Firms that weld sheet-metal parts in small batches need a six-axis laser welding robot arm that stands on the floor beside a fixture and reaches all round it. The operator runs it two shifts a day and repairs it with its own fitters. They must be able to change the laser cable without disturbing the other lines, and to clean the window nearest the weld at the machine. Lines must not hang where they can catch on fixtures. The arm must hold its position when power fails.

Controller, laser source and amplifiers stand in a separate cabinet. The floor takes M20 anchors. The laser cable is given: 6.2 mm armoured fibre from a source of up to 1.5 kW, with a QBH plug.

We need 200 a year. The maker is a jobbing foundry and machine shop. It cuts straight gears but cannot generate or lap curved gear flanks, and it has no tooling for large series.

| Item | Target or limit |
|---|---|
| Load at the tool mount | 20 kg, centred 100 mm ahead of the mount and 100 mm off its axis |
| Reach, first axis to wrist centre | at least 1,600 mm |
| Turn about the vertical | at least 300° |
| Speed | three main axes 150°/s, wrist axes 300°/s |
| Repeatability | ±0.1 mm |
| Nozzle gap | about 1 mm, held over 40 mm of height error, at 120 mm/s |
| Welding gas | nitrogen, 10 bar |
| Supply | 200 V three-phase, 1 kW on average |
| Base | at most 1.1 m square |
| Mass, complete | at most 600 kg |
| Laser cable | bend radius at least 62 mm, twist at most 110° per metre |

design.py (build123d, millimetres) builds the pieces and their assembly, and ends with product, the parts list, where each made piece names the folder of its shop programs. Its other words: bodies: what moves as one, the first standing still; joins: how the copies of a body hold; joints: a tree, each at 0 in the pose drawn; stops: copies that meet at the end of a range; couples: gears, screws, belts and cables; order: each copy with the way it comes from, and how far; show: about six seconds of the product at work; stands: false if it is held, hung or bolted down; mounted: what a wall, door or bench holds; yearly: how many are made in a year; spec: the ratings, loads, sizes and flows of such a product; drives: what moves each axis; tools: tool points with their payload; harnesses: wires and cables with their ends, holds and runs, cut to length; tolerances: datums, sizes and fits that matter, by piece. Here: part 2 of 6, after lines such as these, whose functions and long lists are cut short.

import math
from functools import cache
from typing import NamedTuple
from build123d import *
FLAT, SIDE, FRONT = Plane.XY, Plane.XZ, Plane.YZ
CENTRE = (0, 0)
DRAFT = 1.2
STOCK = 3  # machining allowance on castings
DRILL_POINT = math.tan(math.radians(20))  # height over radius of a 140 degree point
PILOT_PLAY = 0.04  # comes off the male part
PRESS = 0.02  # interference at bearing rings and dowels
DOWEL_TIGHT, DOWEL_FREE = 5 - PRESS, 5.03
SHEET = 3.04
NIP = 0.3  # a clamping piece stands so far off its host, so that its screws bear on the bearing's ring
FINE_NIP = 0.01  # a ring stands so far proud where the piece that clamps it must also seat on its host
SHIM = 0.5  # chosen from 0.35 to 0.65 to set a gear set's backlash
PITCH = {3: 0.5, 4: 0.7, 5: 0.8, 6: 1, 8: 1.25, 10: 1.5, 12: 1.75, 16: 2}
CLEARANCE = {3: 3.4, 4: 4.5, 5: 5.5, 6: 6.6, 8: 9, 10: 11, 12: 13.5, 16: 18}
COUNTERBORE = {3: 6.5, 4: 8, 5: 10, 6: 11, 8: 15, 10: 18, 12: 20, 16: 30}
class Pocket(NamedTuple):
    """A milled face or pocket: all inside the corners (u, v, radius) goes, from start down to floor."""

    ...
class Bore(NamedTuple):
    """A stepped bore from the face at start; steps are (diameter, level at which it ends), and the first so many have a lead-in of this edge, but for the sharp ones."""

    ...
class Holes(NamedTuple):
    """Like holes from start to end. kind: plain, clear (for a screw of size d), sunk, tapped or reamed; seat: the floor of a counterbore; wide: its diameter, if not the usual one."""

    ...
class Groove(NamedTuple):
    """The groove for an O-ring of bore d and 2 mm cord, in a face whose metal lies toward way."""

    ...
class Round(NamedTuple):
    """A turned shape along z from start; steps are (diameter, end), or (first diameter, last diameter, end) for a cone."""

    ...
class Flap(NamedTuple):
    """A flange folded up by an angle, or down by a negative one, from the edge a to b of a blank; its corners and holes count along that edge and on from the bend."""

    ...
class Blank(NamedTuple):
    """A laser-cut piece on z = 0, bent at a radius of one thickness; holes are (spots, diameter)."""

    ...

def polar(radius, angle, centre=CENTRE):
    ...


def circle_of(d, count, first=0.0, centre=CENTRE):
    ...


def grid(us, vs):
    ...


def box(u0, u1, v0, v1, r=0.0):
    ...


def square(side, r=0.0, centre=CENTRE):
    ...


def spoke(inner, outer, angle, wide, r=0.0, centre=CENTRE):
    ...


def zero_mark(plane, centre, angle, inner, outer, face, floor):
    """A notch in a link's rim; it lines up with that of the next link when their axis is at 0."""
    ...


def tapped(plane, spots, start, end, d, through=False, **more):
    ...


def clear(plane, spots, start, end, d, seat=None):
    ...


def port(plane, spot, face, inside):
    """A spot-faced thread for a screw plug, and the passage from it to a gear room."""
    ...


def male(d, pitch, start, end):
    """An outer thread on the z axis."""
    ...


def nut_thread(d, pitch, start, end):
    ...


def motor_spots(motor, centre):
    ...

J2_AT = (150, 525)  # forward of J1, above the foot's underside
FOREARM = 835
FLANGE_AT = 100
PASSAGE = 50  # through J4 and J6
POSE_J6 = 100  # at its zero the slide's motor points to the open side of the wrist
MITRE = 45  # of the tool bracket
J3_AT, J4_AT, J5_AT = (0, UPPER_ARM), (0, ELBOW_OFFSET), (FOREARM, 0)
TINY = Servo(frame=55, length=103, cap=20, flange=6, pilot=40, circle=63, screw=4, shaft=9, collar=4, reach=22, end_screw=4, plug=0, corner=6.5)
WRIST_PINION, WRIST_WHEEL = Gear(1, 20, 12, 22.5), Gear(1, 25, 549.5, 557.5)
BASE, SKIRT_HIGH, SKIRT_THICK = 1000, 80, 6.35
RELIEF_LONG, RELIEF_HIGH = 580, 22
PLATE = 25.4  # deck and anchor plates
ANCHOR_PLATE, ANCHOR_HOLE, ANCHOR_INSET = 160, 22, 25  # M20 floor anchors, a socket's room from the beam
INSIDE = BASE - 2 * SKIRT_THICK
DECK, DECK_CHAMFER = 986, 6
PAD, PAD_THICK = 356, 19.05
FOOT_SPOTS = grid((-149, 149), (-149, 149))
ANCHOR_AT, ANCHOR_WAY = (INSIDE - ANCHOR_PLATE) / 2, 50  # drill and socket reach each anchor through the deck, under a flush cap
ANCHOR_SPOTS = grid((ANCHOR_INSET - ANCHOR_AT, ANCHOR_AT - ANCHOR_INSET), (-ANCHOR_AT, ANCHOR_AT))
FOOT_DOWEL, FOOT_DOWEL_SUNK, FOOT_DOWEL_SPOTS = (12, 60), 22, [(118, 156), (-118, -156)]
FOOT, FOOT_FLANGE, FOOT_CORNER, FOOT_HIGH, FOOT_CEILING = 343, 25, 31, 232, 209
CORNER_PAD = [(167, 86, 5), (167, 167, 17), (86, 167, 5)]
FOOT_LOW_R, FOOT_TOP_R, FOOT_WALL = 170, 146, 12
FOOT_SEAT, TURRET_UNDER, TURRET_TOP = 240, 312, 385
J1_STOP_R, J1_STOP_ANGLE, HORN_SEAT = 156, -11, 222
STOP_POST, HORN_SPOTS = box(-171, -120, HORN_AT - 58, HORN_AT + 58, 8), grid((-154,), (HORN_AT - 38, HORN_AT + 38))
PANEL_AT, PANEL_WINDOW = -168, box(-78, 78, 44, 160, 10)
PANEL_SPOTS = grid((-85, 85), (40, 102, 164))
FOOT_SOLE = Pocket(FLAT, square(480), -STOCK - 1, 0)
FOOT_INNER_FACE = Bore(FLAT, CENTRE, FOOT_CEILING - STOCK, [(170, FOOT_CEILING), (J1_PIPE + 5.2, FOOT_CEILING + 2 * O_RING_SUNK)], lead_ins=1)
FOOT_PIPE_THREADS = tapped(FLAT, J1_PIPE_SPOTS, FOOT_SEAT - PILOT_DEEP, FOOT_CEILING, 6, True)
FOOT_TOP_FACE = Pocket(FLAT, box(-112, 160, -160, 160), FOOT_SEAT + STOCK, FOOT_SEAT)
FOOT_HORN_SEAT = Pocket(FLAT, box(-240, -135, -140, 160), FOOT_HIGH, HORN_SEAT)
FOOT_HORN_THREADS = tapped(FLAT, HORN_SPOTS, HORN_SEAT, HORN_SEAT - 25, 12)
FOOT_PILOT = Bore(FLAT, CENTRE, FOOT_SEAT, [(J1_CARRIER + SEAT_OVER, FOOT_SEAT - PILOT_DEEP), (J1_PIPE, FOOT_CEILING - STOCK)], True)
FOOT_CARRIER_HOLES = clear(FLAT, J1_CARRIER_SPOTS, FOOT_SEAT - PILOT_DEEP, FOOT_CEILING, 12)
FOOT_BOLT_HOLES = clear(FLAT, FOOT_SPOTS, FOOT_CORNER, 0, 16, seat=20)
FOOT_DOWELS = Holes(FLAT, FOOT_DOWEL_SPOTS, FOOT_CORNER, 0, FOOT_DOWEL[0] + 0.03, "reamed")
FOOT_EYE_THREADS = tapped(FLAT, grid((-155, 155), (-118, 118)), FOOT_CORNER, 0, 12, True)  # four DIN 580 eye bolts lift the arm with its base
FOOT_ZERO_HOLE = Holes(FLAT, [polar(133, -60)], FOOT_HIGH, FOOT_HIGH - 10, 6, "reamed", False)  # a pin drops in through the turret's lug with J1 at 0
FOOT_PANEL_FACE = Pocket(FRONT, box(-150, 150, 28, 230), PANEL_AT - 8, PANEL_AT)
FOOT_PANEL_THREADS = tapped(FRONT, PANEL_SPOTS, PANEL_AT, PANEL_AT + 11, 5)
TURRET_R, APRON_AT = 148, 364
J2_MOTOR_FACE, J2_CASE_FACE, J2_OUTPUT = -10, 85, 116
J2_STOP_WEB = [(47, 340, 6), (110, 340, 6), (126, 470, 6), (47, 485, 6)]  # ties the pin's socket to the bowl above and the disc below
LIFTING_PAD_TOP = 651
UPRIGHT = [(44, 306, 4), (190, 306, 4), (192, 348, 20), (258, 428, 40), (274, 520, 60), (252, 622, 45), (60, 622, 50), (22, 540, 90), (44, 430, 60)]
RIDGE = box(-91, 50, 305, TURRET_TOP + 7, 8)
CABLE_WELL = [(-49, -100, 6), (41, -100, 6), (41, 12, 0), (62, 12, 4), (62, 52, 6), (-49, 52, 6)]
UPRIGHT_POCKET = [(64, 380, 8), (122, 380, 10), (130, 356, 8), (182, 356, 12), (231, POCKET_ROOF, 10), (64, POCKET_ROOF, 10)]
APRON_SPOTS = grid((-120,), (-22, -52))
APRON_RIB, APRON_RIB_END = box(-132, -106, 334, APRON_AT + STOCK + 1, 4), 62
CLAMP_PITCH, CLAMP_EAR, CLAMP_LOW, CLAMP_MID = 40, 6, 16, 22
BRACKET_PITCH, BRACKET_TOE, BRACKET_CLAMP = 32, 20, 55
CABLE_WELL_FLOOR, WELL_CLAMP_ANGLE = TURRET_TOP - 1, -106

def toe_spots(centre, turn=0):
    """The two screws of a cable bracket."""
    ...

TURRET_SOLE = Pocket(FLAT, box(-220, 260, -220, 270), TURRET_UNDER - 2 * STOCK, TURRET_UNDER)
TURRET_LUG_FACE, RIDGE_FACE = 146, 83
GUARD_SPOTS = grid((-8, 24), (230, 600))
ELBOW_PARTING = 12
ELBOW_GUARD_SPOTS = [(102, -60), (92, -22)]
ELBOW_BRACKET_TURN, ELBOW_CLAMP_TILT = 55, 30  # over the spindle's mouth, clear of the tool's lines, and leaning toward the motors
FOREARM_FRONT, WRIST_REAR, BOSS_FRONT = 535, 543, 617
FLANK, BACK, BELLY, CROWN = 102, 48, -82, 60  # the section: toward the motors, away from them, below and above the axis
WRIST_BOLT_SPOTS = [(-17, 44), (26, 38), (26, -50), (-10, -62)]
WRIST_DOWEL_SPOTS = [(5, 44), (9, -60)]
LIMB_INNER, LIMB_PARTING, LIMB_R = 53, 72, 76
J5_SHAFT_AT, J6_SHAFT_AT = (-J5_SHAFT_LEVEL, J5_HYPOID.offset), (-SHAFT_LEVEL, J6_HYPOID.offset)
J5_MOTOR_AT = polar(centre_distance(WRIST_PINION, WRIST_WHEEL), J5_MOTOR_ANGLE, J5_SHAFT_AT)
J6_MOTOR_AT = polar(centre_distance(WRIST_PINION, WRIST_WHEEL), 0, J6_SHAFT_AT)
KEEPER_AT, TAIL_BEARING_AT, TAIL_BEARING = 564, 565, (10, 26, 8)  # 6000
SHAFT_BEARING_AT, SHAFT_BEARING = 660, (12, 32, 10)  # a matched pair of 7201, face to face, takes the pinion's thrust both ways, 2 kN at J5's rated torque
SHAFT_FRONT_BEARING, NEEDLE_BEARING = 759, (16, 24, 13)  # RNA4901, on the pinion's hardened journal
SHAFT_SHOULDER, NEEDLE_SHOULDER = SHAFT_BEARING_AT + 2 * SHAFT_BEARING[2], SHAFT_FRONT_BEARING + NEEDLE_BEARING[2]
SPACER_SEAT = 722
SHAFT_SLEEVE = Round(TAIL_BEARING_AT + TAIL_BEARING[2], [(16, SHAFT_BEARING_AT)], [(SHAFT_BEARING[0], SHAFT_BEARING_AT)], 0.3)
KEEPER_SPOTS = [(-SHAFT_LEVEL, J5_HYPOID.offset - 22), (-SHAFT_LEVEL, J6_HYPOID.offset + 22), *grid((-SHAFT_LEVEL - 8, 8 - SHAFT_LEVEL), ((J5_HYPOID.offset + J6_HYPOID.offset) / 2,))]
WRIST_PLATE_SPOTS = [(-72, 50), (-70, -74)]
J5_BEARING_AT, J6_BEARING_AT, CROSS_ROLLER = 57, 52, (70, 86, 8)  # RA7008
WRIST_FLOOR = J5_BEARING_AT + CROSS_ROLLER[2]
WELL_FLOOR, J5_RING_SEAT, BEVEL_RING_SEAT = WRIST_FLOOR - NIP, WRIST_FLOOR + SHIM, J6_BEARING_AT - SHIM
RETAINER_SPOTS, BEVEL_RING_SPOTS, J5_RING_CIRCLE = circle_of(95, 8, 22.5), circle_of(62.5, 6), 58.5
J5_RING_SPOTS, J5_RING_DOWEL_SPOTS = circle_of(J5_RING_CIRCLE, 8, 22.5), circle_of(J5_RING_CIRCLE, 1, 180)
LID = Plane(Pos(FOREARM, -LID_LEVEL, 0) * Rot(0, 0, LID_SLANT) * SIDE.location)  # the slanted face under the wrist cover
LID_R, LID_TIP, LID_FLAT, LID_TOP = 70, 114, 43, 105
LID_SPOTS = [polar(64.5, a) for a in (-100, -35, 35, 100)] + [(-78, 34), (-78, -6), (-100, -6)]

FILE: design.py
LID_RIM = [(LID_R + (LID_TIP - LID_R) * max(0, -math.cos(math.radians(a))) ** 4, a) for a in range(0, 360, 15)]  # round in front, drawn out toward the forearm
LID_PORT_AT = (-28, 36)

WRIST_PLATE_SEATS = [Bore(FRONT, spot, FOREARM_FRONT, [(d, WRIST_REAR)], True) for spot, d in ((CENTRE, 54), (J5_MOTOR_AT, TINY.pilot), (J6_MOTOR_AT, TINY.pilot))]
WRIST_PLATE_THREADS = tapped(FRONT, motor_spots(TINY, J5_MOTOR_AT) + motor_spots(TINY, J6_MOTOR_AT), FOREARM_FRONT, WRIST_REAR, 4, True)
WRIST_PLATE_HOLES = [clear(FRONT, WRIST_BOLT_SPOTS, FOREARM_FRONT, WRIST_REAR, 8), clear(FRONT, WRIST_PLATE_SPOTS, FOREARM_FRONT, WRIST_REAR, 5),
                     Holes(FRONT, WRIST_DOWEL_SPOTS, FOREARM_FRONT, WRIST_REAR, DOWEL_FREE, "reamed")]
LIMB_REAR_FACE = Pocket(FRONT, square(300), WRIST_REAR - 8, WRIST_REAR)
LIMB_GEAR_ROOM = Pocket(FRONT, box(-98.5, -45, -58, 45, 14), WRIST_REAR, KEEPER_AT + NIP)
LIMB_SUMP = [(-64, -62, 7), (-41, -62, 8), (-41, 40, 8), (-60, 40, 8), (-60, -38, 10), (-64, -46, 10)]  # cored; it keeps a wall to the shaft bores
LIMB_PIPE_SEAT = Bore(FRONT, CENTRE, WRIST_REAR, [(54, BOSS_FRONT + 6)], True)
LIMB_SHAFT_STEPS = [(SHAFT_BEARING[1], SHAFT_SHOULDER + 3), (SHAFT_BEARING[1] - 0.5, SPACER_SEAT), (26.5, SHAFT_FRONT_BEARING),
                    (NEEDLE_BEARING[1] - PRESS, NEEDLE_SHOULDER), (NEEDLE_BEARING[1] - 0.5, NEEDLE_SHOULDER + 1), (21, 791)]
LIMB_SHAFT_BORES = [Bore(FRONT, spot, LIMB_GEAR_ROOM.floor, LIMB_SHAFT_STEPS, lead_ins=4, sharp=(1, 2), edge=0.3) for spot in (J5_SHAFT_AT, J6_SHAFT_AT)]
LIMB_BOLT_HOLES = clear(FRONT, WRIST_BOLT_SPOTS, WRIST_REAR, BOSS_FRONT, 8)
LIMB_DOWELS = Holes(FRONT, WRIST_DOWEL_SPOTS, WRIST_REAR, WRIST_REAR + 10, DOWEL_TIGHT, "reamed", False)
LIMB_PLATE_THREADS = tapped(FRONT, WRIST_PLATE_SPOTS, WRIST_REAR, WRIST_REAR + 11, 5)
LIMB_KEEPER_THREADS = tapped(FRONT, KEEPER_SPOTS, LIMB_GEAR_ROOM.floor, LIMB_GEAR_ROOM.floor + 13, 5)
LIMB_BOSS_FACE = Pocket(SIDE, box(BOSS_FRONT, BOSS_FRONT + 22, -110, 90), -BACK - 1, 33)
LIMB_INNER_FACE = Pocket(SIDE, box(740, 960, -130, 130), LIMB_INNER - STOCK, LIMB_INNER)
LIMB_GEAR_WELL = Bore(SIDE, J5_AT, FLANK + 1, [(118, WELL_FLOOR), (CROSS_ROLLER[1], J5_BEARING_AT), (82, LIMB_INNER - STOCK)], True, 2)
LIMB_RETAINER_THREADS = tapped(SIDE, [(FOREARM + u, v) for u, v in RETAINER_SPOTS], WELL_FLOOR, WRIST_FLOOR - 8, 3)
LIMB_MARK = zero_mark(SIDE, J5_AT, 0, 54, 66, LIMB_INNER, LIMB_INNER + 3)
LIMB_PORTS = [port(FLAT, (FOREARM, -LIMB_PARTING), -78, -58), port(FLAT, (592, -64), BELLY, -52)]  # oil of the gear well and the gear room: they drain it, and fill it with J4 turned over
LIMB_BAND, LIMB_BAND_FRONT = 1.5, 588  # the raised band round the gear room
LIMB_TOP_THREAD = tapped(FLAT, [(584, -32)], CROWN, CROWN - 10, 8)  # for equipment
LIMB_LID_FACE = Pocket(LID, box(-170, 130, -130, 130), 24, 0)
LIMB_LID_THREADS = tapped(LID, LID_SPOTS, 0, -9, 4)
LID_FACE = Pocket(FLAT, box(-170, 130, -130, 130), -STOCK, 0)
LID_HOLES = clear(FLAT, LID_SPOTS, 20, 0, 4, seat=3)
LID_PORT = tapped(FLAT, [LID_PORT_AT], 16, 0, 12, True, seat=9, pitch=1.5)

WRIST_PINION_BLANK = Round(TINY.collar, [(16, WRIST_PINION.start), (WRIST_PINION.tip, WRIST_PINION.end)], [(TINY.shaft, WRIST_PINION.end)], 0.3)
WRIST_WHEEL_BLANK = Round(WRIST_WHEEL.start, [(WRIST_WHEEL.tip, WRIST_WHEEL.end), (17, TAIL_BEARING_AT)], [(10, TAIL_BEARING_AT)], 0.3)
DRIVE_SHAFT = Round(WRIST_REAR + 1, [(10 - 0.02, TAIL_BEARING_AT), (TAIL_BEARING[0] + 0.01, SHAFT_SLEEVE.start + 1), (11.7, SHAFT_BEARING_AT), (SHAFT_BEARING[0] + 0.01, SHAFT_SHOULDER),
                                     (18, SHAFT_SHOULDER + 2), (18, 20, SHAFT_SHOULDER + 5), (20, SHAFT_FRONT_BEARING - 7), (20, NEEDLE_BEARING[0], SHAFT_FRONT_BEARING - 1),
                                     (NEEDLE_BEARING[0], NEEDLE_SHOULDER + 1)], edge=0.3)
J6_NECK, J6_TEETH_FROM = 12.6, FOREARM - 38  # the neck passes 1.2 over the J5 ring's teeth
DRIVE_KEY_AT, DRIVE_KEY_LONG = 557.5, 10
DRIVE_SHAFT_THREADS = [male(10, 0.75, DRIVE_SHAFT.start, WRIST_WHEEL.start + 1.5)]
DRIVE_SHAFT_KEYSEAT = Pocket(FRONT, box(-1.5, 1.5, DRIVE_KEY_AT - DRIVE_KEY_LONG / 2, DRIVE_KEY_AT + DRIVE_KEY_LONG / 2, 1.5), 5, 3.2)
J5_RETAINER = Round(WRIST_FLOOR, [(104, WRIST_FLOOR + 3)], [(81, WRIST_FLOOR + 3)], 0.3)
J5_RETAINER_HOLES = Holes(FLAT, RETAINER_SPOTS, J5_RETAINER.end, WRIST_FLOOR, 3, "sunk")

BARREL, BARREL_REAR, BARREL_FRONT = 104, 6, 62
CROSS_BEARING_AT, SEAL_TRACK = 45, 74  # two 71906
HOUSING_FRONT_FACE = Pocket(FRONT, square(260), BARREL_FRONT + 6, BARREL_FRONT)
HOUSING_J6_SEAT = Bore(FRONT, CENTRE, BARREL_FRONT, [(CROSS_ROLLER[1], J6_BEARING_AT), (81, 12), (60, 5), (56, -41)], True, 3, sharp=(1,))  # the retainer's screws put 58 MPa on the shoulder
HOUSING_FRONT_THREADS = tapped(FRONT, RETAINER_SPOTS, BARREL_FRONT, BARREL_FRONT - 8, 3)
HOUSING_MARK = zero_mark(FRONT, CENTRE, 180, 49, 57, BARREL_FRONT, BARREL_FRONT - 6)
HOUSING_PORT = tapped(FLAT, [(38, 0)], BARREL / 2 + 6, 40, 12, True, seat=BARREL / 2 + 4, pitch=1.5)  # oil of the bevel gears
SEAL_SLEEVE = Round(LIMB_INNER - 0.5, [(SEAL_TRACK, J5_BEARING_AT - 1.2), (SEAL_TRACK, SEAL_TRACK - 0.8, J5_BEARING_AT)], [(CROSS_ROLLER[0] - 3 * PRESS, J5_BEARING_AT)], 0.3)  # the J5 lip's track, with its lead-in
HUB_FACE = WRIST_FLOOR - FINE_NIP  # the sleeve is ground to the length that gives this nip, and the J5 ring seats on its shim across the whole hub
HOUSING_HUB_FACE = Pocket(SIDE, square(260), WRIST_FLOOR + 6, HUB_FACE)
HOUSING_CROSS_SEAT = Bore(SIDE, CENTRE, HUB_FACE, [(47 - PRESS, CROSS_BEARING_AT), (44.5, 31.5)], lead_ins=1)
HOUSING_HUB_THREADS = tapped(SIDE, J5_RING_SPOTS, HUB_FACE, HUB_FACE - 11, 5)
HOUSING_HUB_DOWEL = Holes(SIDE, J5_RING_DOWEL_SPOTS, HUB_FACE, HUB_FACE - 7, DOWEL_TIGHT, "reamed", False)
CROSS_BEARING_TOP = CROSS_BEARING_AT + 18
J6_RING_HUB = CROSS_BEARING_TOP + SHIM
CROSS_SHAFT = [(35, CROSS_BEARING_AT), (30.01, J6_RING_HUB - NIP), (20 - 0.02, 88)]  # behind the bevel pinion
CROSS_KEY_AT, CROSS_KEY_LONG = 76, 18
CROSS_SHAFT_KEYSEAT = Pocket(FRONT, box(-3, 3, CROSS_KEY_AT - CROSS_KEY_LONG / 2, CROSS_KEY_AT + CROSS_KEY_LONG / 2, 3), 10, 6.5)
CROSS_SHAFT_THREAD = tapped(FLAT, [CENTRE], CROSS_SHAFT[-1][1], 74, 6)
BEVEL_RING_THREADS = tapped(FLAT, BEVEL_RING_SPOTS, BEVEL_RING_SEAT, BEVEL_RING_SEAT - 10, 4)
J6_RETAINER = Round(J6_BEARING_AT + CROSS_ROLLER[2], [(CROSS_ROLLER[1] - PILOT_PLAY, BARREL_FRONT + NIP), (BARREL, 72)], [(82, 72)])
J6_RETAINER_HOLES = clear(FLAT, RETAINER_SPOTS, J6_RETAINER.end, BARREL_FRONT + NIP, 3, seat=68)
J6_RETAINER_MARK = zero_mark(FLAT, CENTRE, 90, 43, 55, J6_RETAINER.end, J6_RETAINER.end - 2)
FLANGE_D, FLANGE_TUBE = 88, 54
FLANGE = Round(BARREL_REAR, [(FLANGE_TUBE - PILOT_PLAY, BEVEL_RING_SEAT + NIP), (CROSS_ROLLER[0], J6_RETAINER.start), (SEAL_TRACK, 84), (FLANGE_D, FLANGE_AT)], [(PASSAGE, FLANGE_AT)])
FLANGE_HOLES = clear(FLAT, BEVEL_RING_SPOTS, FLANGE_AT, BEVEL_RING_SEAT + NIP, 4, seat=94)
FLANGE_MARK = zero_mark(FLAT, CENTRE, 90 + POSE_J6, 42.5, 50, FLANGE_AT, 83)
FLANGE_THREADS = tapped(FLAT, circle_of(76, 6, 30), FLANGE_AT, FLANGE_AT - 10, 6)
FLANGE_DOWEL = Holes(FLAT, [polar(38, 12)], FLANGE_AT, FLANGE_AT - 7, DOWEL_TIGHT, "reamed", False)

# ---------------------------------------------------------------- bracket, slide and head

ADAPTER = Round(FLANGE_AT - 3, [(PASSAGE - PILOT_PLAY, FLANGE_AT), (FLANGE_D, FLANGE_AT + 8)], [(30, FLANGE_AT + 8)])
ADAPTER_HOLES = clear(FLAT, [polar(38, a) for a in (30, 150, 210, 330)], ADAPTER.end, FLANGE_AT, 6)
ADAPTER_DOWEL = Holes(FLAT, FLANGE_DOWEL.spots, ADAPTER.end, FLANGE_AT, DOWEL_FREE, "reamed")
TUBE_D, TUBE_WALL, TUBE_AT = 48.3, 3.2, (ADAPTER.end - FLANGE_AT) * math.sin(math.radians(MITRE))
SLIDE_BACK, SLIDE_FRONT, SLIDE_HALF, SLIDE_LOW, SLIDE_TOP = 72, 138, 36, -96, 120
BACK_PLATE, BACK_PLATE_THICK = box(-35, 35, -40, 30, 5), 9.53
TUBE_LONG = SLIDE_BACK - BACK_PLATE_THICK - TUBE_AT
SLIDE_SPOTS = grid((-21, 21), (-31, 20))
BACK_PLATE_THREADS = tapped(FLAT, SLIDE_SPOTS, BACK_PLATE_THICK, 0, 5, True)
RAIL_AT, BLOCK_TOP, SCREW_AT, SCREW_LEAD = 80, 96, (108, 0), 2  # MGN15 rail, 8 x 2 ball screw
BLOCK_LONG, BLOCK_PITCH = 58.8, 25  # MGN15H: it bears 57.8 N m in pitch, and the drive's limit asks 26.6
BRIDGE_LOW, BRIDGE_TOP, SLIDE_FLOOR = 40, 58, -88
SCREW_BEARING_TOP, SCREW_KEEPER_SPOTS = BRIDGE_TOP + 0.5, grid((0,), (-14, 14))  # the narrowest rings still stand proud, so the keeper always clamps them
CARRIAGE_LOW, CARRIAGE_TOP, BUMPER = -60, -12, 10
CARRIAGE_MID = (CARRIAGE_LOW + CARRIAGE_TOP) / 2
HEAD_BACK, HEAD_FRONT, HEAD_HALF, HEAD_LOW, HEAD_TOP = 156, 200, 27, -85, 55
BEAM_AT = ((HEAD_BACK + HEAD_FRONT) / 2, 0)
SLIDE_FACE = box(-SLIDE_HALF, SLIDE_HALF, SLIDE_LOW, SLIDE_TOP)
SLIDE_BED = Pocket(FRONT, box(-30, 30, SLIDE_FLOOR, BRIDGE_LOW, 8), SLIDE_FRONT, RAIL_AT)
SLIDE_SLOT = Pocket(FRONT, box(-60, 60, SLIDE_FLOOR + 4, BRIDGE_LOW - 6), SLIDE_FRONT, 116)
SLIDE_FRONT_WINDOW = Pocket(FRONT, box(-27, 27, BRIDGE_TOP, 110, 6), SLIDE_FRONT, SLIDE_BACK)
SLIDE_SIDE_WINDOW = Pocket(SIDE, box(81, 129, BRIDGE_TOP, 110, 6), SLIDE_HALF, -SLIDE_HALF)
SLIDE_MOTOR_SEAT = Bore(FLAT, SCREW_AT, SLIDE_TOP, [(TINY.pilot, 108)], True)
SLIDE_BEARING_SEAT = Bore(FLAT, SCREW_AT, BRIDGE_TOP, [(19, SCREW_BEARING_TOP - 12), (16, BRIDGE_LOW)], True, 1)
SLIDE_NUT_WAY = Bore(FLAT, SCREW_AT, SLIDE_LOW, [(30, SLIDE_FLOOR)], True)
SLIDE_MOTOR_THREADS = tapped(FLAT, motor_spots(TINY, SCREW_AT), SLIDE_TOP, 108, 4, True)
SLIDE_KEEPER_THREADS = tapped(FLAT, [(SCREW_AT[0], y) for _, y in SCREW_KEEPER_SPOTS], BRIDGE_TOP, BRIDGE_TOP - 9, 4)
SLIDE_RAIL_THREADS = tapped(FRONT, [(0, z) for z in (-70, -30, 10)], SLIDE_BACK, RAIL_AT, 3, True)
SLIDE_HOLES = clear(FRONT, SLIDE_SPOTS, SLIDE_BACK, RAIL_AT, 5)
SLIDE_SWITCH_THREADS = tapped(SIDE, [(106, -73), (106, 25)], -SLIDE_HALF, -30, 5, True, pitch=0.5)
CARRIAGE_NUT_SEAT = Holes(FLAT, [SCREW_AT], CARRIAGE_LOW, CARRIAGE_TOP, 14, "reamed")
CARRIAGE_NUT_THREADS = tapped(FLAT, [(SCREW_AT[0], y) for y in (-10.5, 10.5)], CARRIAGE_LOW, CARRIAGE_LOW + 7, 3)
CARRIAGE_HOLES = clear(FRONT, [(y, z) for y, z, _ in square(BLOCK_PITCH, 0, (0, CARRIAGE_MID))], HEAD_BACK, BLOCK_TOP, 3, seat=BLOCK_TOP + 26)
CARRIAGE_HEAD_THREADS = tapped(FRONT, grid((-20.5, 20.5), (CARRIAGE_MID - 18, CARRIAGE_MID + 18)), HEAD_BACK, HEAD_BACK - 10, 4)
CARRIAGE_PLAN = [(BLOCK_TOP, -40, 0), (140, -40, 2), (HEAD_BACK, -HEAD_HALF, 0), (HEAD_BACK, HEAD_HALF, 0), (140, 40, 2), (BLOCK_TOP, 40, 0)]
CARRIAGE_NECK = 24
SWITCH_TIP, SWITCH_END = CARRIAGE_NECK + 0.5, 54  # half the switches' range, set by their threads; the mouths of their M8 sockets
CARRIAGE_REBATES = [Pocket(FRONT, box(y0, y1, CARRIAGE_LOW - 20, CARRIAGE_TOP + 20), BLOCK_TOP, 118) for y0, y1 in ((-64, -CARRIAGE_NECK), (CARRIAGE_NECK, 64))]
# Both lenses lie in the collimator, which the focus ring sets 5 mm up or down, with the stay's clamp open, and a screw locks. The lower window lies in a drawer.
# Four screws push the cone 0.7 mm each way to centre the nozzle on the beam, and its nut then clamps it.
COLLIMATING_LENS_AT, UPPER_WINDOW_AT, NOZZLE_TIP = 60, 88, -192
NOZZLE_GAP, BACK_FOCUS = 1, 198.5  # to the work; of the f 200 lens through the lower window
FOCUS_LENS_AT = NOZZLE_TIP - NOZZLE_GAP + BACK_FOCUS
GAS_WINDOW_THICK = 5  # 7 MPa at 10 bar
OPTIC, OPTIC_SEAT, BEAM_WAY, BARREL_SEAT = 25.4, 25.5, 20, 34
LENS_EDGE, WINDOW_THICK, GASKET, GASKET_SET = 3, 2, 1, 0.8
CONE_TOP, CONE_FLANGE, GAS_AT = -71, 33, -63
# The drawer slides in with its O-ring clear of the slot's floor. Two cone-point screws bear on one of its bevels and push the other under the slot's, which draws it down metal to metal.
DRAWER_LOW, DRAWER_TOP, DRAWER_HALF, DRAWER_PLAY, DRAWER_CHAMFER, DRAWER_GRIP = -45, -28, 20.5, 1, 4.6, 4
SLOT_HALF, SLOT_TOP, SLOT_BEVEL = DRAWER_HALF + DRAWER_PLAY, DRAWER_TOP + DRAWER_PLAY, DRAWER_CHAMFER + 2 * DRAWER_PLAY
HEAD_FACE, HEAD_CHAMFER = box(-HEAD_HALF, HEAD_HALF, HEAD_LOW, HEAD_TOP), 1.5
HEAD_UPPER_BORE = Bore(FLAT, BEAM_AT, HEAD_TOP, [(38, HEAD_TOP - 13), (BARREL_SEAT, -10)])
HEAD_HOLES = clear(FRONT, CARRIAGE_HEAD_THREADS.spots, HEAD_FRONT, HEAD_BACK, 4, seat=HEAD_BACK + 37)
HEAD_LOWER_THREAD = tapped(FLAT, [BEAM_AT], HEAD_LOW, HEAD_LOW + 9, 36, pitch=1.5)
HEAD_CONE_SEAT = Bore(FLAT, BEAM_AT, HEAD_LOW, [(34.5, CONE_TOP)])
HEAD_BEAM_WAY = Holes(FLAT, [BEAM_AT], HEAD_LOW, HEAD_UPPER_BORE.steps[-1][1], BEAM_WAY, "plain")
HEAD_UPPER_WAY = Holes(FLAT, [BEAM_AT], HEAD_BEAM_WAY.end, DRAWER_LOW, BEAM_WAY + 2, "plain", False)  # the drill's point eases the edge that the O-ring passes
HEAD_GROOVE = Groove(24, CONE_TOP, 1, FLAT, BEAM_AT)
HEAD_SLOT = Pocket(FRONT, [(y, z, 3.3) for y, z in ((-SLOT_HALF, DRAWER_LOW), (SLOT_HALF, DRAWER_LOW), (SLOT_HALF, SLOT_TOP - SLOT_BEVEL), (SLOT_HALF - SLOT_BEVEL, SLOT_TOP), (-SLOT_HALF, SLOT_TOP))],
                   HEAD_FRONT, HEAD_BACK)
CONE_POINT, DRAWER_SCREW_DROP = 1, 1.5  # the flat on the screws' points; their axes under the drawer's top
HEAD_DRAWER_THREADS = tapped(SIDE, grid((BEAM_AT[0] - 12, BEAM_AT[0] + 12), (DRAWER_TOP - DRAWER_SCREW_DROP,)), HEAD_HALF, DRAWER_HALF - DRAWER_CHAMFER + DRAWER_SCREW_DROP + CONE_POINT / 2, 4, True)
HEAD_GAS_PORT = tapped(SIDE, [(BEAM_AT[0], GAS_AT)], -HEAD_HALF, -9, 5, True)
HEAD_LOCK_THREAD = tapped(SIDE, [(BEAM_AT[0], 25)], HEAD_HALF, BARREL_SEAT / 2 - 1, 5, True)
HEAD_CENTRING_THREADS = [tapped(plane, [(across, CONE_TOP - 3)], middle + side * half, middle + side * CONE_FLANGE / 2, 3, True)
                         for plane, across, middle, half in ((FRONT, 0, BEAM_AT[0], HEAD_FRONT - BEAM_AT[0]), (SIDE, BEAM_AT[0], 0, HEAD_HALF)) for side in (1, -1)]
HEAD_STAY_THREADS = tapped(FRONT, grid((-18, 18), (8, 30)), HEAD_BACK, HEAD_BACK + 9, 4)
DRAWER_SIDE = [(DRAWER_HALF - 3, DRAWER_LOW), (DRAWER_HALF, DRAWER_LOW + 3), (DRAWER_HALF, DRAWER_TOP - DRAWER_CHAMFER), (DRAWER_HALF - DRAWER_CHAMFER, DRAWER_TOP)]
DRAWER_SECTION = [(side * y, z) for side in (1, -1) for y, z in DRAWER_SIDE[::side]]
DRAWER_FRONT = box(-SLOT_HALF - 2, SLOT_HALF + 2, DRAWER_LOW - 2, SLOT_TOP + 2, 3)  # stops the drawer and covers the slot
DRAWER_THREAD = tapped(FLAT, [BEAM_AT], DRAWER_TOP, DRAWER_TOP - 4.5, 28, pitch=1)
DRAWER_SEAT = Bore(FLAT, BEAM_AT, DRAWER_TOP, [(27, DRAWER_TOP - 7.5), (OPTIC_SEAT, DRAWER_LOW + 3.5), (BEAM_WAY, DRAWER_LOW)], True, 1)
DRAWER_GROOVE = HEAD_GROOVE._replace(d=HEAD_GROOVE.d + 1.4, face=DRAWER_LOW)  # its inner wall stretches the ring by 2.5%, which keeps it in
LOWER_WINDOW_AT = DRAWER_SEAT.steps[1][1] + GASKET_SET
TIE_MOUNT_AT = (78, 49)
SLIDE_TIE_THREAD = tapped(SIDE, [TIE_MOUNT_AT], -SLIDE_HALF, -SLIDE_HALF + 8, 3)
SENSOR_AT, SENSOR_BOARD, SENSOR_HIGH, BOARD_THICK, BOARD_LIFT = (174, 0), (62, 24), 15, 1.6, 3
SENSOR_BOARD_SPOTS = [(-10, -7.5), (19, -7.5)]
SENSOR_COVER_SPOTS = [(SENSOR_AT[0] + 11, SENSOR_AT[1] - 49), (SENSOR_AT[0] - 11, SENSOR_AT[1] + 49)]
HEAD_SENSOR_THREADS = tapped(SIDE, SENSOR_COVER_SPOTS + [(SENSOR_AT[0] + v, SENSOR_AT[1] + u) for u, v in SENSOR_BOARD_SPOTS], -HEAD_HALF, -HEAD_HALF + 7, 3)
SENSOR_COVER = box(SENSOR_AT[0] - 16, SENSOR_AT[0] + 16, SENSOR_AT[1] - 55, SENSOR_AT[1] + 55, 3)
SENSOR_COVER_HOLES = clear(SIDE, SENSOR_COVER_SPOTS, -HEAD_HALF - SENSOR_HIGH, -HEAD_HALF, 3)
SENSOR_ROOM = Pocket(SIDE, box(SENSOR_AT[0] - 14, SENSOR_AT[0] + 14, SENSOR_AT[1] - 45, SENSOR_AT[1] + 45, 5), -HEAD_HALF, -HEAD_HALF - SENSOR_HIGH + 2)
SENSOR_CABLE_WAY = Pocket(SIDE, box(SENSOR_AT[0] - 5, SENSOR_AT[0] + 5, SENSOR_AT[1] + 30, SENSOR_AT[1] + 75, 4.8), -HEAD_HALF, -HEAD_HALF - 11)
COAX, GLAND_THREAD, GLAND_HIGH = 1.8, 5, 9
SENSOR_GLAND_THREAD = tapped(FLAT, [(SENSOR_AT[0] - 7, HEAD_HALF + 7)], SENSOR_AT[1] - 55, SENSOR_AT[1] - 44, 6, True)
LENS_RING = Round(0, [(25, 3.7), (28, 7.2)], [(BEAM_WAY, 7.2)], 0.3)  # meets no shoulder: it is screwed on to each glass and its gasket with a pin key
LENS_RING_HOLES = Holes(FLAT, circle_of(23.4, 2), LENS_RING.end, LENS_RING.end - 2, 1.5, "plain", False)
LENS_SPACER = Round(FOCUS_LENS_AT + LENS_EDGE, [(25.3, COLLIMATING_LENS_AT)], [(22, COLLIMATING_LENS_AT)], 0.3)
COLLIMATOR = Round(-4, [(BARREL_SEAT - 0.03, 48), (36, 68), (34.5, 70), (36, 120)],
                   [(28, 2), (27, 5), (OPTIC_SEAT, COLLIMATING_LENS_AT + LENS_EDGE), (22, UPPER_WINDOW_AT), (OPTIC_SEAT, 90.5), (27, 93.5), (28, 120)], 0.3)
COLLIMATOR_FLAT = Pocket(SIDE, box(-25, 25, 15, 35), BARREL_SEAT / 2, HEAD_LOCK_THREAD.end)
FOCUS_RING = Round(HEAD_TOP, [(42, HEAD_TOP + 7)], [(36, HEAD_TOP + 7)], 0.3)
QBH, QBH_BODY, QBH_OUT = 15.5, 19, 15  # the plug's nose, its rigid body, and how far that stands out of the receiver
FIBRE_RECEIVER = Round(110, [(28, COLLIMATOR.end - 2), (26.5, COLLIMATOR.end), (31, 127), (26, 145)], [(12, 125), (QBH, 145)], 0.3)
QBH_TAIL = FIBRE_RECEIVER.end + QBH_OUT
CONE = Round(-166, [(14, 28, -106), (28, CONE_TOP - 6), (CONE_FLANGE, CONE_TOP)], [(10, -158), (9, -140 - 2.5 * DRILL_POINT), (9, 14, -140), (14, -112), (BEAM_WAY, CONE_TOP)], 0.3)
CONE_NUT = Round(-104, [(32, 42, -98), (42, HEAD_LOW - 1), (33.8, HEAD_LOW + 1), (36, CONE_TOP - 6)], [(29.4, CONE_TOP - 6)], 0.3)
CERAMIC_HIGH, NOZZLE_GRIP = 10, 4  # the nozzle's collar is knurled
NOZZLE_SEAT = CONE.start - CERAMIC_HIGH
NOZZLE = Round(NOZZLE_TIP, [(4, 11, NOZZLE_SEAT - NOZZLE_GRIP), (11, NOZZLE_SEAT), (5.7, NOZZLE_SEAT + 1.5), (7, NOZZLE_SEAT + 6)],
               [(2, NOZZLE_TIP + 6 - DRILL_POINT), (2, 4, NOZZLE_TIP + 6), (4, NOZZLE_SEAT + 6)], 0.3)
COLLIMATOR_THREADS = [male(36, 1, 48, 68), nut_thread(28, 1, COLLIMATOR.start, 2), nut_thread(28, 1, COLLIMATOR.end, 93.5)]
FOCUS_RING_THREADS = [nut_thread(36, 1, FOCUS_RING.end, FOCUS_RING.start)]
LENS_RING_THREADS = [male(28, 1, LENS_RING.outside[0][1], LENS_RING.end)]
CONE_NUT_THREADS = [male(36, 1.5, CONE_NUT.end, HEAD_LOW + 1)]
CONE_THREADS = [nut_thread(10, 1, CONE.start, -158)]
CERAMIC_THREADS = [male(10, 1, CONE.start, CONE.start + 6), nut_thread(7, 0.75, NOZZLE_SEAT, NOZZLE.end + 1)]
NOZZLE_THREADS = [male(7, 0.75, NOZZLE.end, NOZZLE.end - 4.5)]

# ---------------------------------------------------------------- sheet metal


def clamp_holes(spot, turn=0):
    return circle_of(CLAMP_PITCH, 2, turn, spot), CLEARANCE[5]

PANEL_THICK, EARTH_AT, EARTH_NUT = 4.76, (40, 74), 4.7
BEND = 2 * SHEET  # what a bend takes of the flat
SOCKET_SPOTS, SOCKET_SCREWS = [(-33, 134), (-33, 70)], (83, 32)  # size 10B bulkhead housings, 57 over their levers
BATTERY_AT, BATTERY_CASE, GROMMET_AT, GROMMET_HOLE = (47, 122), 58, (62, 58), 26
SOCKET_SCREW_SPOTS = [(y + a * SOCKET_SCREWS[0] / 2, z + b * SOCKET_SCREWS[1] / 2) for y, z in SOCKET_SPOTS for a, b in grid((-1, 1), (-1, 1))]
BATTERY_SCREW_SPOTS = [(BATTERY_AT[0], BATTERY_AT[1] + side * 35) for side in (-1, 1)]
TONGUE_AT, TONGUE_LOW, TONGUE_SCREWS = 8, 48, [(7, 12), (21, 12)]
TONGUE_SCREW_SPOTS = [(TONGUE_AT + BEND + h, TONGUE_LOW + s) for s, h in TONGUE_SCREWS]
KEYHOLE = [(15, -26, 1), (12, -7, 0), (GROMMET_HOLE / 2, -4, 12), (GROMMET_HOLE / 2, GROMMET_HOLE / 2, GROMMET_HOLE / 2)]  # the tool's lines and their grommet go in from the edge
PANEL = Blank(PANEL_THICK, [(-92, 32, 6), *((GROMMET_AT[0] - side * u, GROMMET_AT[1] + v, r) for side in (1, -1) for u, v, r in KEYHOLE[::side]), (92, 32, 6), (92, 172, 6), (-92, 172, 6)],
              [(PANEL_SPOTS + TONGUE_SCREW_SPOTS + [EARTH_AT], CLEARANCE[5])],
              [*(box(y - 32.5, y + 32.5, z - 17.5, z + 17.5, 3) for y, z in SOCKET_SPOTS), square(BATTERY_CASE + 0.6, 6, BATTERY_AT)])
PANEL_THREADS = tapped(FLAT, SOCKET_SCREW_SPOTS + BATTERY_SCREW_SPOTS, 0, PANEL_THICK, 4, True)
FOOT_CLAMPS, BACKUP_AT, BACKUP_BOARD = [(-28, 140), (28, 140)], (62, 88), (50, 40)
BACKUP_BOARD_SPOTS = grid((-20.5, 20.5), (-15.5, 15.5))
TONGUE = Blank(SHEET, [(-56, 126, 5), (18, 126, 8), (32, TONGUE_LOW, 5), (-PANEL_AT - BEND, TONGUE_LOW, 0), (-PANEL_AT - BEND, TONGUE_LOW + 28, 0), (150, TONGUE_LOW + 28, 3), (100, 152, 5), (-56, 152, 5)],
               [clamp_holes(spot) for spot in FOOT_CLAMPS], flaps=[Flap((-PANEL_AT - BEND, TONGUE_LOW), (-PANEL_AT - BEND, TONGUE_LOW + 28), 20, [(TONGUE_SCREWS, CLEARANCE[5])])])
TONGUE_THREADS = tapped(FLAT, [(BACKUP_AT[0] + u, BACKUP_AT[1] + v) for u, v in BACKUP_BOARD_SPOTS], 0, SHEET, 3, True)
BRACKET = Blank(SHEET, [(-30, -27, 4), (-BEND, -27, 0), (-BEND, 27, 0), (-30, 27, 4)], [(toe_spots(CENTRE), CLEARANCE[5])],
                flaps=[Flap((-BEND, -27), (-BEND, 27), 77, [clamp_holes((27, BRACKET_CLAMP - BEND), turn) for turn in (0, ELBOW_CLAMP_TILT, 90)], 20)])
# The apron keeps the shoulder's loop off the J1 joint. It is fitted face down, so that its outer and rear edges turn away from the sleeve.
APRON_EDGE, APRON_REAR, APRON_LIP = 163, -137, 11
APRON_FLAPS = [Flap((-22, APRON_EDGE), (-108, APRON_EDGE), APRON_LIP), Flap((APRON_REAR, 92), (APRON_REAR, 12), APRON_LIP)]
APRON = Blank(SHEET, [(-96, 12, 4), (-96, 88, 4), (-38, 88, 10), (-38, 122, 20), APRON_FLAPS[0].a, APRON_FLAPS[0].b, (-130, 100, 6), APRON_FLAPS[1].a, APRON_FLAPS[1].b],
              [([(x, -y) for x, y in APRON_SPOTS], CLEARANCE[5])], flaps=APRON_FLAPS)
SLEEVE_AT, LOWER_CLAMP_AT, UPPER_CLAMP_AT, LOWER_CLAMP_TURN = -30, 120, 704, 14  # the lower clamp aims at the J2 axis
EAR_AT, EAR_HALF, EAR_CLAMP_AT, EAR_CLAMP_TURN = (-58, 630), 28, 40, 20  # an ear behind the arm holds the motors' lines where they leave the sleeve
GUARD_EAR = Flap(polar(EAR_HALF, 90, EAR_AT), polar(EAR_HALF, -90, EAR_AT), 56, [clamp_holes((EAR_HALF, EAR_CLAMP_AT), EAR_CLAMP_TURN)], 8, -90)
GUARD_LIP = Flap((-50, 550), (-50, 142), 14)
HARNESS_GUARD = Blank(SHEET, [(-57, 106, 5), (0, 106, 5), (6, 200, 5), (38, 208, 8), (38, 252, 8), (6, 262, 5), (6, 568, 5), (38, 578, 8), (38, 622, 8), (6, 630, 5), (0, UPPER_CLAMP_AT + 14, 5), (-58, UPPER_CLAMP_AT + 14, 5),
                              (-58, 668, 3), (-50, 664, 2), (-50, GUARD_EAR.a[1], 2), GUARD_EAR.a, GUARD_EAR.b, (-42, GUARD_EAR.b[1], 4), (-42, GUARD_LIP.a[1], 4), GUARD_LIP.a, GUARD_LIP.b,
                              (-46, GUARD_LIP.b[1], 2), (-46, 136, 2), (-57, 132, 3)],
                      [(GUARD_SPOTS, CLEARANCE[6]), (grid((26,), (244, 586)), CLEARANCE[4]), clamp_holes((SLEEVE_AT, LOWER_CLAMP_AT), LOWER_CLAMP_TURN), clamp_holes((SLEEVE_AT, UPPER_CLAMP_AT))],
                      flaps=[GUARD_LIP, GUARD_EAR])
GUARD_SHEET, GUARD_FRONT, GUARD_LOW, GUARD_FAR = 1.9, 196, -71, 162
GUARD_NEAR = -ELBOW_PARTING + 2 * GUARD_SHEET
ELBOW_GUARD = Blank(GUARD_SHEET, [(GUARD_LOW, GUARD_NEAR + 2), (GUARD_LOW + 2, GUARD_NEAR + 2), (GUARD_LOW + 2, GUARD_NEAR), (18, GUARD_NEAR), (18, 58, 4), (84, 62, 4), (84, GUARD_FAR),
                                  (GUARD_LOW + 2, GUARD_FAR), (GUARD_LOW + 2, GUARD_FAR - 2), (GUARD_LOW, GUARD_FAR - 2)],
                    flaps=[Flap((GUARD_LOW, GUARD_FAR - 2), (GUARD_LOW, GUARD_NEAR + 2), 90), Flap((84, GUARD_FAR), (GUARD_LOW + 2, GUARD_FAR), 70),
                           Flap((GUARD_LOW + 2, GUARD_NEAR), (18, GUARD_NEAR), 109, [([(z - GUARD_LOW - 2, GUARD_FRONT - 2 * GUARD_SHEET - x) for x, z in ELBOW_GUARD_SPOTS], CLEARANCE[6])])])
SKIRTS = {long: Blank(SKIRT_THICK, [(-long / 2, 0), (-RELIEF_LONG / 2, 0), (RELIEF_HIGH - RELIEF_LONG / 2, RELIEF_HIGH, 10), (RELIEF_LONG / 2 - RELIEF_HIGH, RELIEF_HIGH, 10), (RELIEF_LONG / 2, 0),
                                    (long / 2, 0), (long / 2, SKIRT_HIGH), (-long / 2, SKIRT_HIGH)]) for long in (BASE, INSIDE)}
ANCHOR_BLANK = Blank(PLATE, square(ANCHOR_PLATE, 8), [([(-ANCHOR_INSET, 0)], ANCHOR_HOLE)])
DECK_BLANK = Blank(PLATE, square(DECK), [(ANCHOR_SPOTS, ANCHOR_WAY)])
PAD_BLANK = Blank(PAD_THICK, square(PAD, 3), [(FOOT_SPOTS + FOOT_DOWEL_SPOTS, 19)])
LID_GASKET = Blank(GASKET, [(*polar(r, a), 35) for r, a in LID_RIM], [(LID_SPOTS, CLEARANCE[4]), ([CENTRE], 119)])
BACK_PLATE_BLANK = Blank(BACK_PLATE_THICK, BACK_PLATE)
J5_SHIM = Blank(SHIM, square(75, 37.5), [([CENTRE], 47.4), (J5_RING_SPOTS + J5_RING_DOWEL_SPOTS, CLEARANCE[5])])
SCREW_KEEPER = Blank(SHEET, box(-13, 13, -20, 20, 6), [([CENTRE], 15.5), (SCREW_KEEPER_SPOTS, CLEARANCE[4])])
KEEPER = Blank(4.76, [(-98, -57, 14), (-70, -57, 6), (-70, -38, 4), (-65, -31, 4), (-65, 44.5, 8), (-98, 44.5, 14)], [(KEEPER_SPOTS, CLEARANCE[5]), ([J5_SHAFT_AT, J6_SHAFT_AT], 22)])
# The stay rises behind the collimator. Its clamp takes the pull and twist of the lines, and leans toward the loop; from there to the plug the fibre lies still in one arc.
FIBRE_BEND, FIBRE_STRAIGHT, STAY_LEAN = 92, 5, 52
STAY_CLAMP_AT = polar(FIBRE_STRAIGHT, STAY_LEAN + 90, polar(FIBRE_BEND, STAY_LEAN, (-FIBRE_BEND, QBH_TAIL + FIBRE_STRAIGHT)))
STAY_HEAD = spoke(-27, 27, STAY_LEAN, 18, 4, STAY_CLAMP_AT)
STAY = Blank(7.94, [(-26, 0, 4), (26, 0, 4), (26, STAY_CLAMP_AT[1] - 14, 20), *STAY_HEAD[2:], STAY_HEAD[0], (*polar(9, STAY_LEAN - 90, STAY_CLAMP_AT), 6), (4, STAY_CLAMP_AT[1] - 30, 12), (4, 54, 8), (-26, 40, 4)])
STAY_HOLES = [clear(FLAT, HEAD_STAY_THREADS.spots, 0, STAY.thick, 4), tapped(FLAT, clamp_holes(STAY_CLAMP_AT, STAY_LEAN)[0], 0, STAY.thick, 5, True)]


# ---------------------------------------------------------------- sketches and features


def outline(corners, inset=0.0):
    """A closed wire through corners (u, v, radius), drawn in by inset."""
    points = [Vector(c[0], c[1]) for c in corners]
    hand = math.copysign(1, sum(a.cross(b).Z for a, b in zip(points, points[1:] + points[:1])))
    turns = []
    for k, (p, c) in enumerate(zip(points, corners)):
        a, b = (p - points[k - 1]).normalized(), (points[(k + 1) % len(points)] - p).normalized()
        angle = math.atan2(a.cross(b).Z, a.dot(b))
        p = p + Vector(-a.Y - b.Y, a.X + b.X) * (hand * inset / (1 + a.dot(b)))
        if len(c) > 2 and c[2]:
            r = max(c[2] - inset * hand * math.copysign(1, angle), 1)
            reach = r * math.tan(abs(angle) / 2)
            turns.append((p - a * reach, p + (b - a).normalized() * (r / math.cos(angle / 2) - r), p + b * reach))
        else:
            turns.append((p,))
    edges = []
    for here, after in zip(turns, turns[1:] + turns[:1]):
        if len(here) == 3:
            edges.append(Edge.make_three_point_arc(*here))
        if (after[0] - here[-1]).length > 1e-6:
            edges.append(Edge.make_line(here[-1], after[0]))
    return Wire(edges)


def sketch(plane, corners, level, inset=0.0):
    return plane.offset(level) * Face(outline(corners, inset))


def pad(plane, corners, start, end, mode=Mode.ADD):
    """Extrudes an outline from one level to another."""
    return extrude(sketch(plane, corners, min(start, end)), abs(end - start), dir=plane.z_dir, mode=mode)


def drafted(plane, corners, parting, *ends, edge=0.0, draft=DRAFT, mode=Mode.ADD):
    """An outline at the parting, drawn with draft to one or two levels, where its edge is rounded."""
    levels = sorted((parting, *ends))
    body = Solid.make_loft([sketch(plane, corners, at, abs(at - parting) * math.tan(math.radians(draft))).outer_wire() for at in levels], ruled=True)
    if edge:
        body = body.fillet(edge, [e for e in body.edges() if any(abs(e.center().dot(plane.z_dir) - at) < 1e-4 for at in ends)])
    return add(body, mode=mode)


def spin(plane, centre, section, mode=Mode.ADD):
    """Revolves a half section (radius, level, corner radius) about the plane's normal through centre."""
    origin = plane.from_local_coords(centre)
    half = Plane(origin, x_dir=plane.x_dir, z_dir=-plane.y_dir) * Face(outline(section))
    return revolve(half, Axis(origin, plane.z_dir), mode=mode)


def disc(plane, centre, d, start, end, draft=0.0, mode=Mode.ADD):
    return spin(plane, centre, [(0, start), (d / 2, start), (d / 2 - abs(end - start) * math.tan(math.radians(draft)), end), (0, end)], mode)


def blend(part, r):
    """Rounds the inside corners."""
    normals = {}
    for face in part.faces():
        for edge in face.edges():
            normals.setdefault(edge, []).append(face.normal_at(edge @ 0.5))
    fillet([edge for edge, n in normals.items() if n[0].dot(n[-1]) < 0.93 and part.part.is_inside(edge @ 0.5 + (n[0] - n[-1]) * 0.2)], r)


def staircase(start, steps):
    points = []
    for step in steps:
        points += [(step[0] / 2, start), (step[-2] / 2, step[-1])]
        start = step[-1]
    return [p for k, p in enumerate(points) if not k or p != points[k - 1]]


def broken(points, edge, hand, sharp=()):
    """The open line with a chamfer on each square corner that turns to the given hand, but for the sharp ones."""
    line = [points[0]]
    for before, p, after in zip(points, points[1:], points[2:]):
        a, b = Vector(p) - Vector(before), Vector(after) - Vector(p)
        size = min(edge, 0.4 * a.length, 0.4 * b.length)
        a, b = a.normalized(), b.normalized()
        line += [(p[0] - a.X * size, p[1] - a.Y * size), (p[0] + b.X * size, p[1] + b.Y * size)] if size > 0.1 and a.cross(b).Z * hand > 0.99 and p not in sharp else [p]
    return line + [points[-1]]


def contours(shape):
    """The outer and the inner line of a Round as (radius, z), with their lead-ins."""
    outer = broken([(0, shape.start), *staircase(shape.start, shape.outside), (0, shape.end)], shape.edge, 1)[1:-1]
    if not shape.inside:
        return outer, [(0, shape.start), (0, shape.end)]
    return outer, broken([(999, shape.start), *staircase(shape.start, shape.inside), (999, shape.end)], shape.edge, -1)[1:-1]


def turned(shape):
    outer, inner = contours(shape)
    return spin(FLAT, CENTRE, outer + inner[::-1])


def groove(*grooves):
    for ring in grooves:
        spin(ring.plane, ring.centre, box(*ring.radii, ring.face, ring.floor), Mode.SUBTRACT)


def bore_line(bore):
    """A Bore as (radius, level)."""
    way, line = math.copysign(1, bore.steps[0][1] - bore.start), staircase(bore.start, bore.steps)
    return broken([(999, bore.start), *line[:2 * bore.lead_ins]], bore.edge, -way, [line[2 * k] for k in bore.sharp])[1:] + line[2 * bore.lead_ins:]


def drill_size(holes):
    if holes.kind == "tapped":
        return round(holes.d - (holes.pitch or PITCH[holes.d]) + 0.001, 1)
    if holes.kind == "reamed":
        return round(holes.d - (0.2 if holes.d < 13 else 0.5), 1)
    return CLEARANCE[holes.d] if holes.kind in ("clear", "sunk") else holes.d


def drill_depth(holes):
    """How deep the drill's full diameter goes: three pitches past a blind thread, 1 mm past a reamer."""
    past = 3 * (holes.pitch or PITCH[holes.d]) if holes.kind == "tapped" else holes.kind == "reamed"
    return abs(holes.end - holes.start) + past * (not holes.through)


def hole_line(holes):
    """One of the Holes as (radius, depth)."""
    r, deep, core = (holes.d if holes.kind in ("tapped", "reamed") else drill_size(holes)) / 2, abs(holes.end - holes.start), drill_size(holes) / 2
    line = [(r, 0)]
    if holes.seat is not None:
        wide, seat = (holes.wide or COUNTERBORE[holes.d]) / 2, abs(holes.seat - holes.start)
        line = [(wide, 0), (wide, seat), (r, seat)]
    if holes.kind == "sunk":  # ISO 10642
        line = [(1.12 * holes.d, 0), (r, 1.12 * holes.d - r)]
    line.append((r, deep))
    if drill_depth(holes) > deep:
        line += [(core, deep), (core, drill_depth(holes))]
    return [(0, 0), *line, (0, drill_depth(holes) + (0 if holes.through else core * DRILL_POINT))]


def mill(*pockets):
    for pocket in pockets:
        pad(pocket.plane, pocket.corners, pocket.start, pocket.floor, Mode.SUBTRACT)


def bore(*bores):
    for one in bores:
        line = bore_line(one)
        spin(one.plane, one.centre, [(0, one.start), *line, (0, line[-1][1])], Mode.SUBTRACT)


def drill(*patterns):
    for holes in patterns:
        way = math.copysign(1, holes.end - holes.start)
        cutter = Solid.revolve(Plane.XZ * Face(outline([(r, way * depth) for r, depth in hole_line(holes)])), 360, Axis.Z)
        add([holes.plane.location * Pos(u, v, holes.start) * cutter for u, v in holes.spots], mode=Mode.SUBTRACT)


# ---------------------------------------------------------------- castings


@cache
def foot_skin():
    with BuildPart() as part:
        drafted(FLAT, square(FOOT + 1, 22), -STOCK, FOOT_FLANGE, edge=4)
        spin(FLAT, CENTRE, [(0, 0), (FOOT_LOW_R, 0), (FOOT_TOP_R, FOOT_HIGH, 8), (99, FOOT_HIGH, 3), (96, FOOT_SEAT + STOCK), (0, FOOT_SEAT + STOCK)])
        drafted(FLAT, box(PANEL_AT - 7, -60, -98, 98, 10), -STOCK, 180, edge=5)  # connector box
        drafted(FLAT, box(100, 170, -52, 52, 26), 10, FOOT_HIGH - 3, draft=4.5, edge=5)  # front buttress
        blend(part, 5)
        drafted(FLAT, STOP_POST, 170, HORN_SEAT + STOCK)
        for a, b in grid((-1, 1), (-1, 1)):
            drafted(FLAT, [(a * x, b * y, r) for x, y, r in CORNER_PAD], FOOT_FLANGE - 1, FOOT_CORNER, edge=2, draft=5)
    return part.part


@cache
def foot_room():
    top = FOOT_CEILING - STOCK
    with BuildPart() as part:
        spin(FLAT, CENTRE, [(0, -STOCK), (FOOT_LOW_R - FOOT_WALL, -STOCK), (FOOT_TOP_R - FOOT_WALL + 2, top, 15), (31, top), (31, FOOT_SEAT + STOCK), (0, FOOT_SEAT + STOCK)])
        pad(FRONT, PANEL_WINDOW, PANEL_AT - 12, -90)
    return part.part


def make_foot():
    with BuildPart() as part:
        add(foot_skin())
        add(foot_room(), mode=Mode.SUBTRACT)
        mill(FOOT_SOLE, FOOT_TOP_FACE, FOOT_HORN_SEAT, FOOT_PANEL_FACE)
        bore(FOOT_INNER_FACE, FOOT_PILOT)
        drill(FOOT_BOLT_HOLES, FOOT_CARRIER_HOLES, FOOT_PIPE_THREADS, FOOT_PANEL_THREADS, FOOT_DOWELS, FOOT_EYE_THREADS, FOOT_ZERO_HOLE, FOOT_HORN_THREADS)
    return part.part


@cache
def turret_skin():
    with BuildPart() as upright:
        drafted(SIDE, UPRIGHT, 0, J2_MOTOR_FACE + 1, 66, edge=3)
        spin(SIDE, J2_AT, [(0, 8), (90, 8), (120, 44, 20), (118, J2_CASE_FACE + STOCK), (0, J2_CASE_FACE + STOCK)])
        blend(upright, 5)
        drafted(SIDE, J2_STOP_WEB, 60, J2_CASE_FACE + STOCK)
    with BuildPart() as part:
        spin(FLAT, CENTRE, [(0, 304), (TURRET_R, 304), (TURRET_R, 346, 5), (118, 349, 6), (112, 366, 8), (0, 372)])
        drafted(SIDE, RIDGE, 0, -198, RIDGE_FACE, edge=3)  # carries the J1 motor
        blend(part, 6)
        add(upright.part)
        drafted(SIDE, square(138, 22, J2_AT), 0, J2_MOTOR_FACE - STOCK)
        drafted(SIDE, APRON_RIB, 0, -4, APRON_RIB_END, edge=2)
        drafted(SIDE, box(130, 170, 630, LIFTING_PAD_TOP, 5), 50, 42, 76, edge=3)  # lifting pad
        drafted(SIDE, box(178, 204, 605, 631, 5), 0, 48, edge=2)  # boss beside it
        drafted(SIDE, box(52, 84, 305, 342, 7), 0, TURRET_LUG_FACE, edge=2)  # lug for the zero pin
        spin(SIDE, J2_AT, [(0, 14), (58, 14, 6), (87, 37, 4), (89, 90), (0, 90)], Mode.SUBTRACT)
        drafted(SIDE, box(-300, 300, TURRET_SOLE.start + 0.5, 700), 0, -210, 160, draft=1.1, mode=Mode.INTERSECT)
    return part.part


@cache
def turret_room():
    with BuildPart() as part:
        pad(FLAT, CABLE_WELL, CABLE_WELL_FLOOR, TURRET_TOP + 10)
        drafted(SIDE, UPRIGHT_POCKET, J2_MOTOR_FACE, 40, edge=5, draft=2)
    return part.part
